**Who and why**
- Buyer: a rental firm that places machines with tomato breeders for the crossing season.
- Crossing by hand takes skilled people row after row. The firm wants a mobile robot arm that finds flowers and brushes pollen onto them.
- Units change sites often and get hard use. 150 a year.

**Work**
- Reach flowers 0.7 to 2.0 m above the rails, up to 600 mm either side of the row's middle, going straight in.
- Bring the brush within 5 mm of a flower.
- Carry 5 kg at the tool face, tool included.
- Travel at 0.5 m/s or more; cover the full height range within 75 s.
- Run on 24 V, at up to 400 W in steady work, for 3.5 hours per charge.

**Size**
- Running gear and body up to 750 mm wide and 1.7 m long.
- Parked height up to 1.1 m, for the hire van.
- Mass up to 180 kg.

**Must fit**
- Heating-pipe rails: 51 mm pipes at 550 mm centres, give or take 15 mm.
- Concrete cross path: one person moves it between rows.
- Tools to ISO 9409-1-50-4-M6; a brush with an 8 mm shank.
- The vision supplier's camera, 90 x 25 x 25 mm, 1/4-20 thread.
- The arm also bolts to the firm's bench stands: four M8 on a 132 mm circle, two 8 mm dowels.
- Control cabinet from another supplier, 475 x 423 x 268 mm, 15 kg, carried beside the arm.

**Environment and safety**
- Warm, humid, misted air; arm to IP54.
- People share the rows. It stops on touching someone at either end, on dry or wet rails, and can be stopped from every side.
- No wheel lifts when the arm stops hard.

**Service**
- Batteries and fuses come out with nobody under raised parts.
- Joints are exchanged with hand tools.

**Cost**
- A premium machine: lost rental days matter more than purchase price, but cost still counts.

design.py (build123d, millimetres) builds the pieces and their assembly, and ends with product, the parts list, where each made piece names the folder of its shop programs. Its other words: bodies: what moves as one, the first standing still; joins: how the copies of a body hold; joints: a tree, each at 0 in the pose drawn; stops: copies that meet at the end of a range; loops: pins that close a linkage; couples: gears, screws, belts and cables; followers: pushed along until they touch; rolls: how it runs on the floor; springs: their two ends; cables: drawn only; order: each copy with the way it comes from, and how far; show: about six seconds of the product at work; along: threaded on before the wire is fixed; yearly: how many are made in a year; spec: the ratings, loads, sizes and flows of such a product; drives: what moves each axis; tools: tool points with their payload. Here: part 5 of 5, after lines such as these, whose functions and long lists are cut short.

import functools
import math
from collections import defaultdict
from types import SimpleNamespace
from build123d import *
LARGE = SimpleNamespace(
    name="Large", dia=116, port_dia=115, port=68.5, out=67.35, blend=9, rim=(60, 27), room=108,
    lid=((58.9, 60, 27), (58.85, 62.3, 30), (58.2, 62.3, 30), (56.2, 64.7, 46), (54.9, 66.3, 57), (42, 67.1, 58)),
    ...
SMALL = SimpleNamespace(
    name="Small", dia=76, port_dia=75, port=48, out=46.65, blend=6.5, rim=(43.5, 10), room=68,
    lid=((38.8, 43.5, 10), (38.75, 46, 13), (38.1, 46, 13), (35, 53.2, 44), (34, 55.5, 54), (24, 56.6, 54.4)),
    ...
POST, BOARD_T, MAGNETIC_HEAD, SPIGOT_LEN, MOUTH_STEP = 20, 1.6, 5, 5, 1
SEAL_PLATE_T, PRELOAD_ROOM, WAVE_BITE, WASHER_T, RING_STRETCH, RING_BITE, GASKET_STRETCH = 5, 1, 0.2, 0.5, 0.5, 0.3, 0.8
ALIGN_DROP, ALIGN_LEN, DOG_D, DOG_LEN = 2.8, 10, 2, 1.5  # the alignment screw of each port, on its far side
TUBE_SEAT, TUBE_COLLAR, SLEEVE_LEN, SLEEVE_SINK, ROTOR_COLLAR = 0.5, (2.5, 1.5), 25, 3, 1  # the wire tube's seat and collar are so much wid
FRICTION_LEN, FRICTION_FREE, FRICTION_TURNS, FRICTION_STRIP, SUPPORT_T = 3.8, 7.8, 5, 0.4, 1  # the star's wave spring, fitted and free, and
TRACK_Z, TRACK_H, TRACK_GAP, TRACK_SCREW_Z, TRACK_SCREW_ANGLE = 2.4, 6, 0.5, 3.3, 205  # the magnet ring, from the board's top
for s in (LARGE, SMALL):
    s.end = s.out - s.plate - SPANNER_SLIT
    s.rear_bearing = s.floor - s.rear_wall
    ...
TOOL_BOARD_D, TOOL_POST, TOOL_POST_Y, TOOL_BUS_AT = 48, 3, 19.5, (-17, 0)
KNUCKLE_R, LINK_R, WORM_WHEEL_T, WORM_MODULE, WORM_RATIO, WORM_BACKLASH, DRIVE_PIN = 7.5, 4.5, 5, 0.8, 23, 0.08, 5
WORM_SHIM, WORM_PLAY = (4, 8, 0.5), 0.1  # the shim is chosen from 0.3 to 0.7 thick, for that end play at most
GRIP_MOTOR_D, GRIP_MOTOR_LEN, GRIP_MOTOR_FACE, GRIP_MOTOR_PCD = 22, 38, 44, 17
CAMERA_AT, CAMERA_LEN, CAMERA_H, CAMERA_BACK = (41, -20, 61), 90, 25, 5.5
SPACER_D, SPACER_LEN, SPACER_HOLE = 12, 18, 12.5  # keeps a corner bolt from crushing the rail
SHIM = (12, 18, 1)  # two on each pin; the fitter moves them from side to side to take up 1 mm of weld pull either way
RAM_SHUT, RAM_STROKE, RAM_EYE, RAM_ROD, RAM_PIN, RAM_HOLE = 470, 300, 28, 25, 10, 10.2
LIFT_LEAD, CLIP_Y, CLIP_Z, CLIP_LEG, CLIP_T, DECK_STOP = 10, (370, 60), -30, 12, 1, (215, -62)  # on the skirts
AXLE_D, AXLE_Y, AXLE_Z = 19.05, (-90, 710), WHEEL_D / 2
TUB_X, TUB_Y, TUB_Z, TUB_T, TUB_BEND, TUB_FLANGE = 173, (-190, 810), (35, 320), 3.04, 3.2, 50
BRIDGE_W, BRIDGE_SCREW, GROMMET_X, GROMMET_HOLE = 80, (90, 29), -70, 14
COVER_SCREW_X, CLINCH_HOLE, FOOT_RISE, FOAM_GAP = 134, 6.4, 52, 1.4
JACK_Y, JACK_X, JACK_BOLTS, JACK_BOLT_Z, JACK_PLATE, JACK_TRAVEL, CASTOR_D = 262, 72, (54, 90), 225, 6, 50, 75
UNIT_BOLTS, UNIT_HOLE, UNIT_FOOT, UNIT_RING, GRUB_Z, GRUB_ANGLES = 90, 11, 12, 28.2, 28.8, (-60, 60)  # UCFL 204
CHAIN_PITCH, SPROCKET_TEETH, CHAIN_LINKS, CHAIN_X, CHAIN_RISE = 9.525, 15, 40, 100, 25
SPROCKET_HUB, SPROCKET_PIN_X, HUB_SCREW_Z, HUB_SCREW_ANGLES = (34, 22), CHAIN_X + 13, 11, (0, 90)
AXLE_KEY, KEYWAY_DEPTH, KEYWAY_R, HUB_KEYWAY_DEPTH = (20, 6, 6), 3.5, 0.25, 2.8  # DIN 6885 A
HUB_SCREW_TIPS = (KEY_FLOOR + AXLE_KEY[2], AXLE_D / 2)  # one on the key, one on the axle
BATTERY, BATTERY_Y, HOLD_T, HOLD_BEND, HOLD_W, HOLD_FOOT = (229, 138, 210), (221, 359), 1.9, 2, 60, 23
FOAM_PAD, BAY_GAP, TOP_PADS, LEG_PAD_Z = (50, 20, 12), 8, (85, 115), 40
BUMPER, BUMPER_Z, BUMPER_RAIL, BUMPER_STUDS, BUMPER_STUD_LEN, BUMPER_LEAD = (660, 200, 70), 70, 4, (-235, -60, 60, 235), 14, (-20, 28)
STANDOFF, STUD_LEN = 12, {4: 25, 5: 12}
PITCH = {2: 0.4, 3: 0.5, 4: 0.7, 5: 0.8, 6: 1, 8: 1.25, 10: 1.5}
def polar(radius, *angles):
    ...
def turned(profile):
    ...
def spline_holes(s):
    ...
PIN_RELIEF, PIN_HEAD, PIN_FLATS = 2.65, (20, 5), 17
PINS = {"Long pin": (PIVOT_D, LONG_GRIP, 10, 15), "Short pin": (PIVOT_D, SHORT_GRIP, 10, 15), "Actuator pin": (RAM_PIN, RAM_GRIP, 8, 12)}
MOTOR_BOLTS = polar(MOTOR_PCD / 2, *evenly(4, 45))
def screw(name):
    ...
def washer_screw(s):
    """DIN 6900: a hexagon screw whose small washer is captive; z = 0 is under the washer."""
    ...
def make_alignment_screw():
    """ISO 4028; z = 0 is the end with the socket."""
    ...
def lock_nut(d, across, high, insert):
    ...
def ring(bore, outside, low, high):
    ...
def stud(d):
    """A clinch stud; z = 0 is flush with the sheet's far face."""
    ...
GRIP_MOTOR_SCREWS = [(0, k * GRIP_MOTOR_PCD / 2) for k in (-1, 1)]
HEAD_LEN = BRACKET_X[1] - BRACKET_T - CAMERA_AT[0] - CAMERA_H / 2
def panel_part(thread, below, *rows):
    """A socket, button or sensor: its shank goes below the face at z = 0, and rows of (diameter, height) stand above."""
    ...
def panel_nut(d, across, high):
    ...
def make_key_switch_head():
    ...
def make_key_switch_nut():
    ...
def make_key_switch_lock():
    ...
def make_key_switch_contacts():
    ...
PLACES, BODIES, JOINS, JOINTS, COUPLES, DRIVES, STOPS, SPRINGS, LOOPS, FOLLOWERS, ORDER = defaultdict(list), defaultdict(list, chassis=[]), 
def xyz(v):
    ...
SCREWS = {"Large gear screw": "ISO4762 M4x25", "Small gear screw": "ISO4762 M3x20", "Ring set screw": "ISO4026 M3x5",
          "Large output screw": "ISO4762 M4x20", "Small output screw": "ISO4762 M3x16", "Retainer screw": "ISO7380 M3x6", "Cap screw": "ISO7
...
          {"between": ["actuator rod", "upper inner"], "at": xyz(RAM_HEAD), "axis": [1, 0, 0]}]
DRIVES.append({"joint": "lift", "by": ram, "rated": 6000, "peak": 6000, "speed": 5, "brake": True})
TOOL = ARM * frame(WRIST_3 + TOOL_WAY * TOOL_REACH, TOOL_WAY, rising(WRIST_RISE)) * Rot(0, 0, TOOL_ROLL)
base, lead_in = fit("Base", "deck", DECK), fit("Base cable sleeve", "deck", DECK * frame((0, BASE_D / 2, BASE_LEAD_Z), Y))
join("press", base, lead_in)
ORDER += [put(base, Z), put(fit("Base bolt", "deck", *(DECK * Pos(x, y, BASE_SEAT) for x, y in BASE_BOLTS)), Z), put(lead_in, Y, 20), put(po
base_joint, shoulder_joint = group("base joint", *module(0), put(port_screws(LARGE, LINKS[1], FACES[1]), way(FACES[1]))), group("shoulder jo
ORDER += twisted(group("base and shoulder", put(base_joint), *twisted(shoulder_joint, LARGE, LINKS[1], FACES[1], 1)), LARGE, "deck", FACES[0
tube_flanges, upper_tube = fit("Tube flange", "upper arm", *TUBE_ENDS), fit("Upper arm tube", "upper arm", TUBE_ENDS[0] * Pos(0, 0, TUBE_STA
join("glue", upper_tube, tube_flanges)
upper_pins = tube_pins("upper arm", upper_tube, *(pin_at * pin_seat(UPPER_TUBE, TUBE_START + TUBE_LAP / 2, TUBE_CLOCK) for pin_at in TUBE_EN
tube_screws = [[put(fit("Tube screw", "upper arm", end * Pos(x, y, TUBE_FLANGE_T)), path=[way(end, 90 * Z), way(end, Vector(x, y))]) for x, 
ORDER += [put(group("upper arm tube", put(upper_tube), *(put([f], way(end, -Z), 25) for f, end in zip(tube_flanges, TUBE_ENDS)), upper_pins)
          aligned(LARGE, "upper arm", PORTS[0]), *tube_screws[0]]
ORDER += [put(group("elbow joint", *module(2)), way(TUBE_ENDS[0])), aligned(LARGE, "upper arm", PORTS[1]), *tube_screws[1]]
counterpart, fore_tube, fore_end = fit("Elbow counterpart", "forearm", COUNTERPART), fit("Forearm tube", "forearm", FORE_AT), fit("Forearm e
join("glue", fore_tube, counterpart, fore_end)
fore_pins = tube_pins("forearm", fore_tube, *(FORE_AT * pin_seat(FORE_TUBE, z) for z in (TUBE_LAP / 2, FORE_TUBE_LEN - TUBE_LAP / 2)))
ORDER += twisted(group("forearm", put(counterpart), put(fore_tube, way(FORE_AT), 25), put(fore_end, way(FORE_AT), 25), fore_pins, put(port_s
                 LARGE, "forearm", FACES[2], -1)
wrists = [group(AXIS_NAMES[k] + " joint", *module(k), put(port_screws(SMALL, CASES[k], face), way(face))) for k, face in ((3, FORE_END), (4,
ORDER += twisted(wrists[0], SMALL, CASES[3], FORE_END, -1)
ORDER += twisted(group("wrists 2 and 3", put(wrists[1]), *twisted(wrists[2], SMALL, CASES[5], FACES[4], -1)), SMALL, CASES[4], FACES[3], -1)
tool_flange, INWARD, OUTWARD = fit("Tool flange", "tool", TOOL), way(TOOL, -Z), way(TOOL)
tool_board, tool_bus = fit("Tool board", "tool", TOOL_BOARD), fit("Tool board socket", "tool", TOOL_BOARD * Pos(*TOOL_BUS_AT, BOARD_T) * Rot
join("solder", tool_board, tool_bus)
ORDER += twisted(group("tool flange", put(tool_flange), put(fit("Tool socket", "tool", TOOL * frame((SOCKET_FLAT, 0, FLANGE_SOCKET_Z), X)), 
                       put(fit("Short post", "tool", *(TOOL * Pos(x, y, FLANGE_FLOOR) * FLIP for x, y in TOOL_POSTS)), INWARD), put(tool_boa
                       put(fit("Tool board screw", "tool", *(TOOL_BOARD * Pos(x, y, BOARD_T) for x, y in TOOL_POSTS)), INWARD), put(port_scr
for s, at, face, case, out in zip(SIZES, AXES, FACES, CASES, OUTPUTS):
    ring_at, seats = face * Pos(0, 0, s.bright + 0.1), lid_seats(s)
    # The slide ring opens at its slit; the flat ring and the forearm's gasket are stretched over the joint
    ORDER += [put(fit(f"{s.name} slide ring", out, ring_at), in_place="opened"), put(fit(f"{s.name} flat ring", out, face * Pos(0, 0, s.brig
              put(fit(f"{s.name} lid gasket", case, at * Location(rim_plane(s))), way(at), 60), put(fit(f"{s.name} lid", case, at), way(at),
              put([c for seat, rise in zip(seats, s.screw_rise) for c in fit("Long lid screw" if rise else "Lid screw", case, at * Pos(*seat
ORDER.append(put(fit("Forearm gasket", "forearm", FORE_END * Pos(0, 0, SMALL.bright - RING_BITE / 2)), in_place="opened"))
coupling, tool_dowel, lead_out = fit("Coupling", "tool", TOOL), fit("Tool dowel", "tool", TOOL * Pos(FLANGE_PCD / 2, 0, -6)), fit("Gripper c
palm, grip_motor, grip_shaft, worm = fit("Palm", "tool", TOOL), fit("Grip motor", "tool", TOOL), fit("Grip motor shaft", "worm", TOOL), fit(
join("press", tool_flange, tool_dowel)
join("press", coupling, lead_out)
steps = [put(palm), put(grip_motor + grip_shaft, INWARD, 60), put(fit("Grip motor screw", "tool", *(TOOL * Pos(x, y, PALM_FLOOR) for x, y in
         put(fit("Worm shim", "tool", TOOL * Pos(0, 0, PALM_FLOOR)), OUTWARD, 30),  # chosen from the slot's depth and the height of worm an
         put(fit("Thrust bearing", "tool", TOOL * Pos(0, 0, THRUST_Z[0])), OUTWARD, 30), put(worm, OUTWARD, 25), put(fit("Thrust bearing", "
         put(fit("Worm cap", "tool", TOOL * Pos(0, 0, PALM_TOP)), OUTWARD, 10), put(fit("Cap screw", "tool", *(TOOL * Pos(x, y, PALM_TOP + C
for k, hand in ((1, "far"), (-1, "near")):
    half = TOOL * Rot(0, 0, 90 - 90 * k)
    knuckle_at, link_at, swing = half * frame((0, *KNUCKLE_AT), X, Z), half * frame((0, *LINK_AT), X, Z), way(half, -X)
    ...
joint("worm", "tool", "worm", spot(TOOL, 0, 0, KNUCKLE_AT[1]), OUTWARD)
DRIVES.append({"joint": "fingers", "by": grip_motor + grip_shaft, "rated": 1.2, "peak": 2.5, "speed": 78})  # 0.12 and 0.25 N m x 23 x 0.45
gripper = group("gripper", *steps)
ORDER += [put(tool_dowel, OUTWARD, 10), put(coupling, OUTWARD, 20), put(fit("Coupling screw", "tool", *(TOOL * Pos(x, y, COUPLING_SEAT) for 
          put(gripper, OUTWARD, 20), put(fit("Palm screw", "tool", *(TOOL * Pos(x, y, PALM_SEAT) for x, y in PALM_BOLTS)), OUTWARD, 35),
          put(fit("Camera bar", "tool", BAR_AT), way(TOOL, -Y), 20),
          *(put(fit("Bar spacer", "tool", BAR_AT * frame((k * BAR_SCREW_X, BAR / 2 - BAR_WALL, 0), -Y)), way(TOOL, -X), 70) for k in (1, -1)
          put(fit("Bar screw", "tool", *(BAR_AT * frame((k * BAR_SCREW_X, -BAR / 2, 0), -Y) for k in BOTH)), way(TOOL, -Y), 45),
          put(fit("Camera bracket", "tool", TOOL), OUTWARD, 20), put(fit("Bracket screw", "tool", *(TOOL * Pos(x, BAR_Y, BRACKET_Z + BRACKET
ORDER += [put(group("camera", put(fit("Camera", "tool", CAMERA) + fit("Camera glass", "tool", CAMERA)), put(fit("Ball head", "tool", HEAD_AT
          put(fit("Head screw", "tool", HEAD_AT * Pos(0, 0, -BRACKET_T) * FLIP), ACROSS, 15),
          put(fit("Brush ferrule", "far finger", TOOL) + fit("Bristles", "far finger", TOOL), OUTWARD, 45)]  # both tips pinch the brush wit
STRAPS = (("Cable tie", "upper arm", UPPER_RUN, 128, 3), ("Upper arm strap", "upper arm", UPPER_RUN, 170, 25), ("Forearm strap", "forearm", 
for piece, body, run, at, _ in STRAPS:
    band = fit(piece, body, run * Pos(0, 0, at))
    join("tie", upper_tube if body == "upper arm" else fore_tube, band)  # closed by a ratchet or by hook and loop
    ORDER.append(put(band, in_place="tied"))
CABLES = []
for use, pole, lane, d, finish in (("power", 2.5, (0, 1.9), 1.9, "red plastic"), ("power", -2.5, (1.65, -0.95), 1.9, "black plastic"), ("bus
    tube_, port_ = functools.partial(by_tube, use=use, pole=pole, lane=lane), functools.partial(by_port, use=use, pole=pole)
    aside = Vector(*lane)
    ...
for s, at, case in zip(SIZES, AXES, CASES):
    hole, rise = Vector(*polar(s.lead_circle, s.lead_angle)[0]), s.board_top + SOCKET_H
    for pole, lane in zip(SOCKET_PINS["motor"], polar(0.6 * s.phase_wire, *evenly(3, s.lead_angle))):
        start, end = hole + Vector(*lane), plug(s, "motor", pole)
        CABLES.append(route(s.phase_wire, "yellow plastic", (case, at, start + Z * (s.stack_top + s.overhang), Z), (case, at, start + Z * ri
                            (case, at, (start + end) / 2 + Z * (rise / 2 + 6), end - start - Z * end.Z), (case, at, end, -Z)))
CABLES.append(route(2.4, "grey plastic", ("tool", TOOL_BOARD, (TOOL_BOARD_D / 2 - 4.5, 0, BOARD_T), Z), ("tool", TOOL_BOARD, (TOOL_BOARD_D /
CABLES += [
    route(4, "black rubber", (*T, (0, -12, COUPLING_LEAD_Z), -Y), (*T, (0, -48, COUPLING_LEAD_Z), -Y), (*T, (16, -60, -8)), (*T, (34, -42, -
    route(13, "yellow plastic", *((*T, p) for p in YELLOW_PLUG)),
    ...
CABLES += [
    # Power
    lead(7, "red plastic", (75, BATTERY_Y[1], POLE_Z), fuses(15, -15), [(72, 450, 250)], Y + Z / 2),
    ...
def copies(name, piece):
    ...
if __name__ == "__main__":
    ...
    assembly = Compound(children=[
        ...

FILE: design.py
        *copies("Lock nut M4", lock_nut(4, 7, 3.2, 5)),  # Lock nut M4
        *copies("Lock nut M5", lock_nut(5, 8, 4.7, 6.2)),  # Lock nut M5
        *copies("Lock nut M6", lock_nut(6, 10, 5.2, 7)),  # Lock nut M6
        *copies("Lock nut M8", lock_nut(8, 13, 6.8, 9)),  # Lock nut M8
        *copies("Lock nut M10", lock_nut(10, 16, 8.4, 11.4)),  # Lock nut M10
        *copies("Stud M4", stud(4)),  # Stud M4
        *copies("Stud M5", stud(5)),  # Stud M5
        *copies("Clinch nut", turned([(5, -0.9), (CLINCH_HOLE, -0.9), (CLINCH_HOLE, 0), (8.7, 0), (8.7, 2), (5, 2)])),  # Clinch nut
        *copies("Stop button", panel_part(22, 45, (29.5, 11), (20, 20), (40, 39))),  # Stop button
        *copies("Reset button", panel_part(22, 45, (29.5, 11), (22, 14))),  # Reset button
        *copies("Key switch head", make_key_switch_head()),  # Key switch head
        *copies("Key switch nut", make_key_switch_nut()),  # Key switch nut
        *copies("Key switch lock", make_key_switch_lock()),  # Key switch lock
        *copies("Key switch contacts", make_key_switch_contacts()),  # Key switch contacts
        *copies("Row-end sensor", panel_part(18, 45, (24, 4), (17, 14))),  # Row-end sensor
        *copies("Panel socket", panel_part(16, 22, (22, 4), (19, 30))),  # Panel socket
        *copies("Arm outlet", panel_part(22, 30, (30, 4), (26, 40))),  # Arm outlet
        *copies("Panel nut M22", panel_nut(22, 27, 6)),  # Panel nut M22
        *copies("Panel nut M18", panel_nut(18, 24, 4)),  # Panel nut M18
        *copies("Panel nut M16", panel_nut(16, 19, 4)),  # Panel nut M16
        *copies("Panel nut M12", panel_nut(12, 15, 4)),  # Panel nut M12
        *copies("Grommet", turned([(8, -2), (15.6, -2, 0.7), (15.6, 0), (GROMMET_HOLE, 0), (GROMMET_HOLE, TUB_T), (18, TUB_T), (18, TUB_T + 2, 1), (8, TUB_T + 2)])),  # Grommet
        *copies("Large port screw", washer_screw(LARGE)),  # Large port screw
        *copies("Small port screw", washer_screw(SMALL)),  # Small port screw
        *copies("Large gear screw", screw(SCREWS["Large gear screw"])),  # Large gear screw
        *copies("Small gear screw", screw(SCREWS["Small gear screw"])),  # Small gear screw
        *copies("Large output screw", screw(SCREWS["Large output screw"])),  # Large output screw
        *copies("Small output screw", screw(SCREWS["Small output screw"])),  # Small output screw
        *copies("Ring set screw", screw(SCREWS["Ring set screw"])),  # Ring set screw
        *copies("Alignment screw", make_alignment_screw()),  # Alignment screw
        *copies("Retainer screw", screw(SCREWS["Retainer screw"])),  # Retainer screw
        *copies("Cap screw", screw(SCREWS["Cap screw"])),  # Cap screw
        *copies("Lid screw", screw(SCREWS["Lid screw"])),  # Lid screw
        *copies("Long lid screw", screw(SCREWS["Long lid screw"])),  # Long lid screw
        *copies("Tube screw", screw(SCREWS["Tube screw"])),  # Tube screw
        *copies("Base bolt", screw(SCREWS["Base bolt"])),  # Base bolt
        *copies("Tool board screw", screw(SCREWS["Tool board screw"])),  # Tool board screw
        *copies("Coupling screw", screw(SCREWS["Coupling screw"])),  # Coupling screw
        *copies("Palm screw", screw(SCREWS["Palm screw"])),  # Palm screw
        *copies("Grip motor screw", screw(SCREWS["Grip motor screw"])),  # Grip motor screw
        *copies("Tip screw", screw(SCREWS["Tip screw"])),  # Tip screw
        *copies("Bar screw", screw(SCREWS["Bar screw"])),  # Bar screw
        *copies("Bracket screw", screw(SCREWS["Bracket screw"])),  # Bracket screw
        *copies("Head screw", screw(SCREWS["Head screw"])),  # Head screw
        *copies("Spacer", ring(8.4, SPACER_D, 0, SPACER_LEN)),  # Spacer
        *copies("Corner bolt", screw(SCREWS["Corner bolt"])),  # Corner bolt
        *copies("Bearing bolt", screw(SCREWS["Bearing bolt"])),  # Bearing bolt
        *copies("Axle set screw", screw(SCREWS["Axle set screw"])),  # Axle set screw
        *copies("Motor screw", screw(SCREWS["Motor screw"])),  # Motor screw
        *copies("Cover screw", screw(SCREWS["Cover screw"])),  # Cover screw
        *copies("Jack bolt", screw(SCREWS["Jack bolt"])),  # Jack bolt
        *copies("Clip screw", screw(SCREWS["Clip screw"])),  # Clip screw
    ])


def made(material, finish, **words):
    return {"material": material, "finish": finish, **words}


def bought(name, material, finish, grams, **words):
    return {"bought": name, "material": material, "finish": finish, "grams": grams, **words}


def thread(d, start, end, male=False, pitch=None):
    return {"male": male, "d": d, "pitch": pitch or PITCH[d], "from": list(start), "to": list(end)}


ALU, STEEL, GREY, BLUE, BLACK = "aluminium 6061-T6", "mild steel S235", "#77756f paint", "#8fbfca plastic", "#1c1d1f paint"
MADE = {
    "Brake pin": made("steel C45", "bright steel"), "Brake spring": made("spring steel", "steel"), "Bearing retainer": made(STEEL, "zinc steel"), "Worm cap": made(STEEL, "blackened steel"),
    **{n: made(ALU, "aluminium") for n in ("Base", "Tube flange", "Upper arm tube", "Forearm tube", "Forearm end", "Tool flange", "Fingertip", "Camera bar", "Bar spacer")},
    "Elbow counterpart": made("aluminium A356", GREY), "Forearm gasket": made("rubber NBR", "black rubber"), "Tool board": made("FR4", "green"),
    **{n: made(ALU, "black anodised") for n in ("Coupling", "Palm", "Knuckle", "Finger link", "Finger")}, "Camera bracket": made("aluminium 5052-H32", "aluminium"),
    **{n: made(STEEL, BLACK) for n in ("Deck plate", "Deck rail", "Deck rib", "Deck end", "Arm pad", "Deck skirt", "Deck lug", "Stop plate", "Scissor arm", "Cross tube", "Tie tube", "Actuator lug", "Foot lug",
                                       "Roller track", "Chassis tray", "Chassis side", "Chassis cover", "Motor mount", "Battery strap", "Outer scissor arm", "Side hatch", "Push handle", "Handle panel")},
    "Cover gasket": made("foam", "black rubber"), "Hatch gasket": made("foam", "black rubber"), "Tyre": made("TPU", "#c9b79a plastic"),
    "Pivot bush": made("phosphor bronze", "tin"), "Roller": made("phosphor bronze", "bronze"), "Axle": made("stainless steel 303", "stainless steel"), "Rail wheel": made(ALU, "aluminium"),
    **{n: made("stainless steel 303", "stainless steel", threads=[thread(m, (0, 0, -grip - PIN_RELIEF), (0, 0, -grip - length), True)]) for n, (_, grip, m, length) in PINS.items()},
    "Cover bridge": made(STEEL, BLACK), "Bumper carrier": made("aluminium 5052-H32", "aluminium")}
BOUGHT = {n: {"bought": size} for n, size in {**SCREWS, **{f"Lock nut M{d}": f"ISO10511 M{d}" for d in (4, 5, 6, 8, 10)}, **{f"Washer M{d}": f"ISO7089 M{d}" for d in (8, 10)},
                                              **{f"Stud M{d}": f"STUD M{d}x{length}" for d, length in STUD_LEN.items()}, "Clinch nut": "CLINCH M5", "Cable gland": "GLAND M12", "Base dowel": "ISO2338 8x16", "Tool dowel": "ISO2338 6x14",
                                              "Drive pin": "ISO2338 2.5x12", "Finger pin": "ISO2338 4x24", "Tube pin": "ISO2338 4x8"}.items()}
for n in ("Lid screw", "Long lid screw", "Tube screw", "Bar screw", "Base bolt", "Corner bolt", "Washer M8", "Washer M10", "Tip screw", "Tube pin", "Bearing bolt", "Cover screw", "Jack bolt", "Clip screw"):
    BOUGHT[n]["finish"] = "stainless steel"
for s, motor, size, ball, grams in ((LARGE, "85 x 13, bore 51, 48 V, 1.4 N m at 11 A, 3100 rpm", "25, 157 N m peak", 6805, (164, 84, 120, 120, 130, 185, 440, 400)),
                                    (SMALL, "50 x 8, bore 26, 48 V, 0.25 N m at 3.4 A, 5000 rpm", "14, 28 N m peak", 6802, (40, 22, 33, 25, 40, 45, 170, 130))):
    motor, gear = f"frameless torque motor {motor}", f"strain wave reducer, hollow hat type with crossed roller bearing, size {size}, 101 to 1"
    race = s.gear_face + s.spline_len
    MADE |= {f"{s.name} {n}": entry for n, entry in {
        "housing": made("aluminium A356", GREY), "lid": made("PC-ABS", BLUE), "lid gasket": made("foam", "#8fbfca rubber"), "tube guide": made("acetal (POM)", "white plastic"), "motor shaft": made("alloy steel 42CrMo4", "bright steel"),
        "seal plate": made(ALU, "aluminium"), "output flange": made(ALU, "aluminium"), "wire tube": made(ALU, "aluminium"), "brake collar": made("brass C360", "brass"),
        "brake star": made("steel C45", "blackened steel"), "drive board": made("FR4", "green"), "slide ring": made("PTFE", "grey plastic", flexible=True), "flat ring": made("rubber NBR", "black rubber")}.items()}
    BOUGHT |= {f"{s.name} {n}": entry for n, entry in {
        "stator": bought(motor, "laminated silicon steel", "steel", grams[0]), "end winding": bought(motor, "copper, potted", "copper", grams[1]), "rotor": bought(motor, "steel ring with neodymium magnets", "nickel", grams[2]),
        "wave generator": bought(gear, "bearing steel", "bright steel", grams[3]), "flexspline": bought(gear, "alloy steel", "grey steel", grams[4]), "circular spline": bought(gear, "ductile iron", "grey steel", grams[5]),
        "outer race": bought(gear, "bearing steel", "bright steel", grams[6]),
        "inner race": bought(gear, "bearing steel", "bright steel", grams[7], threads=[thread(s.screw, (x, y, race), (x, y, race + 9)) for x, y in spline_holes(s)]),
        "bearing outer ring": {"bought": f"BEARING {ball}"}, "bearing inner ring": {"bought": f"BEARING {ball}"},
        "shaft seal": bought("shaft seal G {} x {} x {}".format(*s.seal), "rubber NBR", "black rubber", s.seal[1] / 10),
        "preload spring": bought(f"wave spring washer for a {s.bearing[1]} mm bearing, {s.preload} N", "spring steel", "bright steel", 0.5, flexible=True),
        "friction spring": bought(f"crest-to-crest wave spring with flat ends {s.bearing[0]} x {s.wave}, {FRICTION_FREE} free, {s.friction} N at {FRICTION_LEN}", "spring steel", "bright steel", s.wave ** 2 / 220, flexible=True),
        "brake shim": bought(f"shim ring {s.bearing[0]} x {s.support} x {SUPPORT_T}, steel, DIN 988", "steel", "steel", s.support ** 2 / 330),
        "lead sleeve": bought("glass-epoxy insulating tube {} x {} x {}".format(*s.lead_sleeve, SLEEVE_LEN), "glass-epoxy laminate", "green plastic", 0.5),
        "circlip": bought(f"shaft circlip DIN 471 {s.bearing[0]} x {s.clip}", "spring steel", "blackened spring steel", 1.3, flexible=True),
        "code disc": bought(f"optical encoder disc {s.disc} mm on its hub, {s.lines} lines and an index", "aluminium", "chrome", s.disc / 7),
        "magnet ring": bought(f"absolute magnetic encoder ring {s.track} mm, two tracks, 18 bit, on its hub", "steel with a magnetic rubber face", "black rubber", s.track * 0.6,
                              threads=[thread(3, (s.track / 2, 0, TRACK_SCREW_Z), (s.tube / 2, 0, TRACK_SCREW_Z))]),
        "port screw": bought(f"hexagon screw with captive washer DIN 6900 M{s.screw} x {s.port_screw}, class 10.9", "steel", "zinc steel", s.screw ** 3 / 38,
                             threads=[thread(s.screw, (0, 0, 0), (0, 0, WASHER_T - s.port_screw), True)])}.items()}
GRIP_MOTOR, BRUSH = "planetary gear motor 22 mm, 24 V 300 rpm, 0.12 N m, 0.25 N m peak, with encoder and driver", "pollination brush, goat hair, 21 mm"
SOLENOID = "tubular push solenoid 13 x 12, coned pole, captive plunger, 48 V, 12 W to pull in and 1.1 W to hold, 1 N at 2.5 mm"
DEPTH_CAMERA, ACTUATOR = "stereo depth camera 90 x 25 x 25, USB 5 V 2 W", f"self-locking lifting actuator 24 V 100 W, 6 kN, {RAM_SHUT} shut, {RAM_STROKE} stroke, with end switches, potentiometer, plug and a socket for a hand crank"
TRAVEL_MOTOR, UNIT = "planetary gear motor 24 V 180 W, 100 rpm, 14 N m, with brake and encoder", "flange bearing unit UCFL 204-12"
JACK = f"screw jack with handwheel and {CASTOR_D} mm swivel castor, {JACK_TRAVEL} travel, 100 kg"
SAFETY_BUMPER = "safety bumper {} x {} x {} on its rail, 140 overtravel, two chains of NC contacts 24 V".format(*BUMPER)
KEY_SWITCH = "panel key switch 22 mm, 2 positions, maintained, 1 NO"
BOUGHT |= {
    "Brake coil": bought(SOLENOID, "copper wire in a steel can", "zinc steel", 9), "Brake plunger": bought(SOLENOID, "soft iron on a brass rod", "nickel", 2),
    "Alignment screw": bought("set screw with dog point ISO 4028 M3 x 10", "stainless steel", "stainless steel", 0.4, threads=[thread(3, (0, 0, 0), (0, 0, DOG_LEN - ALIGN_LEN), True)]),
    "Optical read head": bought("reflective optical encoder sensor for a line pitch of 55 um, 3.3 V", "epoxy", "black plastic", 0.1), "Magnetic read head": bought("magnetic off-axis encoder sensor on its carrier, 3.3 V", "epoxy", "black plastic", 0.1),
    "Power socket": bought("XT30 board socket with its plug, 2 poles, 15 A, 30 A peak", "PA6", "yellow plastic", 2), "Motor socket": bought("MR30 board socket with its plug, 3 poles, 15 A, 30 A peak", "PA6", "yellow plastic", 3),
    "Bus socket": bought("keyed board socket with its plug, 1.25 mm pitch, 1 A", "PA6", "white plastic", 0.3),
    "Tool board socket": bought("keyed side-entry board socket with its plug, 4 poles, 1.25 mm pitch, 1 A", "PA6", "white plastic", 0.4),
    "Post": bought(f"brass spacer post M3, {POST} high with a 6 mm stud", "brass", "brass", 4.4, threads=[thread(3, (0, 0, 0), (0, 0, -6), True), thread(3, (0, 0, POST), (0, 0, POST - 8))]),
    "Short post": bought(f"spacer sleeve 3.2 x 6 x {TOOL_POST}", "brass", "brass", 0.5),
    "Base cable sleeve": bought("strain relief sleeve for 7 mm cable", "rubber", "black rubber", 2), "Gripper cable sleeve": bought("strain relief sleeve for 4 mm cable", "rubber", "black rubber", 0.5),
    "Tool socket": bought("M8 panel socket, 8 pins, 24 V, with its cap", "brass", "nickel", 6, threads=[thread(8, (0, 0, 0), (0, 0, -9), True, 1)]),
    "Grip motor": bought(GRIP_MOTOR, "steel", "steel", 75, threads=[thread(2, (x, y, GRIP_MOTOR_FACE), (x, y, GRIP_MOTOR_FACE - 4.5)) for x, y in GRIP_MOTOR_SCREWS]),
    "Grip motor shaft": bought(GRIP_MOTOR, "steel", "bright steel", 3), "Thrust bearing": bought("thrust ball bearing F4-9M, 4 x 9 x 4", "bearing steel", "bright steel", 1.2),
    "Worm": bought(f"worm, module {WORM_MODULE}, one start, right hand, D bore 4", "hardened steel", "bright steel", 6),
    "Worm shim": bought("shim ring {} x {} x {}, steel, DIN 988".format(*WORM_SHIM), "steel", "steel", 0.15),
    "Worm wheel": bought(f"worm wheel, module {WORM_MODULE}, {WORM_RATIO} teeth, bore 4", "bronze", "bronze", 10),
    "Brush ferrule": bought(BRUSH, "aluminium", "aluminium", 5, prop=True), "Bristles": bought(BRUSH, "hair", "#8a6a48 felt", 1, prop=True),
    "Camera": bought(DEPTH_CAMERA, "aluminium", "aluminium", 68, threads=[thread(6.35, (CAMERA_H / 2, 0, 1), (CAMERA_H / 2 - 6, 0, 1), pitch=1.27)]), "Camera glass": bought(DEPTH_CAMERA, "glass", "black plastic", 4),
    "Ball head": bought("mini ball head with clamp knob, 1/4-20 stud, M6 foot", "aluminium", "black paint", 35, threads=[thread(6.35, (0, 0, HEAD_LEN), (0, 0, HEAD_LEN + 4.5), True, 1.27), thread(6, (0, 0, 0), (0, 0, 9))]),
    "Cable tie": bought("cable tie 3 x 300", "PA6", "black plastic", 1, flexible=True),
    **{n: bought(f"hook-and-loop strap {width} x 300", "fabric", "#2a2b2e fabric", 5, flexible=True) for n, *_, width in STRAPS[1:]},
    "Actuator body": bought(ACTUATOR, "aluminium and zinc", "black paint", 1630), "Actuator rod": bought(ACTUATOR, "hard-chromed steel", "chrome", 830),
    "Spacer": bought(f"spacer sleeve 8.4 x {SPACER_D} x {SPACER_LEN}", "steel", "zinc steel", 8),
    "Bearing unit": bought(UNIT, "cast iron", "blue paint", 330), "Bearing insert": bought(UNIT, "bearing steel", "bright steel", 110, threads=[thread(6, *((*polar(d / 2, a)[0], GRUB_Z) for d in (UNIT_RING, AXLE_D))) for a in GRUB_ANGLES]),
    "Wheel pin": bought("spring pin ISO 8752 6 x 40", "spring steel", "steel", 6), "Sprocket pin": bought("spring pin ISO 8752 6 x 34", "spring steel", "steel", 5),
    "Axle sprocket": bought(f"sprocket 06B-1, 15 teeth, bore 19.05, keyway {AXLE_KEY[1]}", "steel C45", "steel", 141,
                            threads=[thread(6, *((*polar(r, a)[0], HUB_SCREW_Z) for r in (SPROCKET_HUB[0] / 2, tip))) for a, tip in zip(HUB_SCREW_ANGLES, HUB_SCREW_TIPS)]),
    "Axle key": bought("parallel key DIN6885 A {1} x {2} x {0}, steel C45".format(*AXLE_KEY), "steel C45", "bright steel", 5.3), "Motor sprocket": bought("sprocket 06B-1, 15 teeth, bore 15", "steel C45", "steel", 160),
    "Chain": bought(f"roller chain 06B-1, simplex, {CHAIN_LINKS} pitches", "steel", "grey steel", 156),
    "Travel motor": bought(TRAVEL_MOTOR, "steel", "black paint", 3600, threads=[thread(6, (x, y, 0), (x, y, -13)) for x, y in MOTOR_BOLTS]), "Travel motor shaft": bought(TRAVEL_MOTOR, "steel", "bright steel", 100),
    "Battery": bought("lithium iron phosphate traction battery 12 V 80 Ah, {} x {} x {}, with protection for 100 A and two in series".format(*BATTERY), "ABS", "dark grey plastic", 8500),
    "Battery pad": bought("self-adhesive EPDM foam pad {} x {}, {} thick before it is squeezed".format(*FOAM_PAD), "foam", "black rubber", 1.5),
    "Bumper rail": bought(SAFETY_BUMPER, "aluminium", "aluminium", 500, threads=[thread(6, (x, 0, 0), (x, 0, -BUMPER_STUD_LEN), True) for x in BUMPER_STUDS]),
    "Bumper cushion": bought(SAFETY_BUMPER, "foam", "black rubber", 480),
    "Motor controller": bought("two-channel DC motor controller 24 V 2 x 30 A with a logic supply of its own, CAN bus, two stop inputs, brake output and tilt sensor", "aluminium", "blue anodised aluminium", 450),
    "Key switch head": bought(KEY_SWITCH, "pa6", "black plastic", 12, threads=[thread(22, (0, 0, -2), (0, 0, -16), True, 1.5)]), "Key switch lock": bought(KEY_SWITCH, "zinc alloy", "chrome", 24),
    "Key switch nut": bought(KEY_SWITCH, "pa6", "grey plastic", 2.5, threads=[thread(22, (0, 0, -2), (0, 0, -6.87), pitch=1.5)]), "Key switch contacts": bought(KEY_SWITCH, "pa6", "grey plastic", 20),
    "Contactor": bought("contactor 24 V 100 A with a mirror contact", "PA6", "black plastic", 250), "Grommet": bought("rubber grommet 8 x 14 for 3 mm sheet", "rubber", "black rubber", 1),
    "Step-up converter": bought("potted step-up converter 24 V to 48 V, 20 A, current limited", "aluminium", "aluminium", 700),
    "Safety relay": bought("two-channel safety relay 24 V with monitored reset, four instant and two delayed contacts", "PA6", "yellow plastic", 220),
    "Fuse box": bought("sealed fuse box 32 V with a minus bar, a 30 A relay, an 80 A main fuse and branch fuses of 20, 7.5 and 3 x 3 A", "PA6", "black plastic", 180),
    "Standoff": bought(f"spacer sleeve 4.3 x 8 x {STANDOFF}", "aluminium", "aluminium", 1.2), "Shim": bought("shim ring {} x {} x {}, steel, DIN 988".format(*SHIM), "steel", "steel", 1.1),
    "Castor jack": bought(JACK, "steel", "zinc steel", 900), "Castor leg": bought(JACK, "steel", "zinc steel", 650),
    "Tube plug": bought("ribbed end plug for 19 mm square tube", "LDPE", "black plastic", 2), "Cable clip": bought(f"P-clip {LIFT_LEAD} mm, M5", "stainless steel", "stainless steel", 4),
    "Handle plug": bought("ribbed end plug for 25.4 mm round tube", "LDPE", "black plastic", 3), "Scissor tie": bought("cable tie 4.8 x 200", "PA6", "black plastic", 1, flexible=True)}
for n, name, finish, grams, d, long, pitch in (("Stop button", "emergency stop button 22 mm, 40 mm head, twist release, 2 NC in a sealed case", "red plastic", 60, 22, 12, 1.5),
                                               ("Reset button", "push button 22 mm, 1 NO in a sealed case", "blue plastic", 40, 22, 12, 1.5),
                                               ("Row-end sensor", "ultrasonic sensor M18, 24 V, 25 to 250 mm", "nickel", 50, 18, 45, 1),
                                               ("Arm outlet", "keyed hybrid panel socket M22 with its plug, 48 V 25 A, 24 V 8 A and five signal pairs", "black plastic", 70, 22, 12, 1.5),
                                               ("Panel socket", "charging socket M16 with its cap, 24 V 20 A", "nickel", 40, 16, 12, 1)):
    BOUGHT[n] = bought(name, "PA6", finish, grams, threads=[thread(d, (0, 0, 0), (0, 0, -long), True, pitch)])
for d, pitch in ((22, 1.5), (18, 1), (16, 1), (12, 1.5)):
    BOUGHT[f"Panel nut M{d}"] = bought(f"panel nut M{d} x {pitch}", "brass", "nickel", d / 4, threads=[thread(d, (0, 0, 0), (0, 0, 4), pitch=pitch)])

product = {
    "name": "Greenhouse pollination robot",
    "yearly": 150,
    "pieces": {**{n: {"folder": n.lower().replace(" ", "_"), **entry} for n, entry in MADE.items()}, **BOUGHT},

    "bodies": BODIES, "joins": JOINS, "joints": JOINTS, "loops": LOOPS, "couples": COUPLES, "followers": FOLLOWERS, "stops": STOPS, "springs": SPRINGS, "drives": DRIVES,
    "rolls": {"along": [0, 1, 0], "wheels": WHEELS, "driven_by": "rear axle"},
    "tools": [{"on": tool_flange[0], "at": xyz(TOOL.position), "payload_kg": 5}],
    # 24 V, 80 A, 1.9 kWh (3.8 hours at 400 W): two batteries, the fuse box, two contactors in series, then the motor controller's power stage and the step-up converter.
    #   Battery minus goes to the controller, for the drives, and to the fuse box's minus bar, for all else. The charging socket, which no other plug fits, has a red lead (20 A fuse) and a black one.
    #   Channel 1: travel motor, its brake and encoder, 10 A. Channel 2: lift actuator, 4 A, and its potentiometer.
    #   Inputs: a sensor at each end, which looks down on a pipe 130 mm ahead of the wheels and stops the travel where that ends.
    #   Only the rear axle brakes, so the controller runs at 0.3 m/s over a row's last metre, by the encoder, and all along a row that it hasn't measured yet.
    #   A CAN pair from the control box, by the lift's cable and the arm's outlet, brings the orders to drive and lift, and takes back the deck's height, the way run and the tilt.
    # 24 V logic, ahead of the contactors: the key (3 A fuse) pulls the fuse box's relay, which feeds three leads of plus and minus: to the safety relay and the contactors' coils (3 A),
    #   to the motor controller's logic and sensors (3 A), and by the outlet to the control box's computer and the camera (7.5 A). A stop leaves these on, so program and position are kept.
    #   Four stop buttons (handle, front and both sides of the deck) and both bumpers lie in both of the safety relay's channels. Its instant contacts go to the controller's two stop inputs,
    #   and by the outlet to the control box: the arm brakes at its rated torque, and the trolley stops from 0.64 m/s in 0.14 m, a bumper's overtravel; on wet pipes the cushion takes the rest.
    #   Its delayed contacts drop both contactors 0.5 s later: every drive is then dead and every brake falls in. Only the reset button, on a lead of its own, brings them back,
    #   and not with a contact welded: each contactor's lead has a pair for its coil and one for its mirror contact.
    # 48 V, 12 A and 20 A peak (43 A from the batteries): from the converter by the arm's outlet and the lift's cable to the control box, which keeps the six joints' sum under that, and at 2 A on average during travel,
    #   and halves their speed and acceleration with the deck above 0.9 m, so that no wheel lifts; on by the base's cable, then a red and a black wire and a bus pair from board to board.
    #   The lift's cable has both supplies and five pairs: CAN, two for the deck's stop buttons and two for the stop signal.
    #   The control box is a cabinet of its own and is left out: the outlet's, the base's and the tool's cables end in coils at the back of the deck
    #   Each drive board: a plug for its motor's three phases (large 17 A peak, small 6 A); its brake solenoid (48 V, 0.25 A, then pulsed at 30%) and both read heads (3.3 V) are soldered to it.
    #   The magnet ring only tells which of its 101 turns the motor is on; the code disc's index and lines give the angle.
    # 24 V, 0.6 A: tool board to the tool socket, which is free. The gripper's motor (24 V, 0.5 A, made from the 48 V) and the camera (USB, 5 V) share the lead along the arm.
    "cables": CABLES,
    "order": ORDER,
    "show": [{"move": {"rear axle": 240, "lift": -60}, "seconds": 1},
             {"move": {"lift": 100, "base": -35, "shoulder": 35, "elbow": -25, "wrist 1": -25, "wrist 2": -30, "wrist 3": 30}, "seconds": 1.4},
             {"move": {"shoulder": 48, "elbow": -45, "wrist 1": -35}, "seconds": 0.6}, {"move": {"wrist 3": -40}, "seconds": 0.5},
             {"move": {"base": 15, "shoulder": 35, "elbow": -25, "wrist 1": -25, "wrist 2": 20}, "seconds": 0.8},
             {"move": {"shoulder": 55, "elbow": -45, "wrist 1": -20}, "seconds": 0.6}, {"move": {"wrist 3": 40}, "seconds": 0.5},
             {"move": {"lift": 0, "base": 0, "shoulder": 0, "elbow": 0, "wrist 1": 0, "wrist 2": 0, "wrist 3": 0}, "seconds": 1.3}],
    "spec": {"grams": 119500, "volts": 24, "watts": 400, "mates": [[tool_flange[0], "PCD 50"], [base[0], "PCD 132"]]},
}
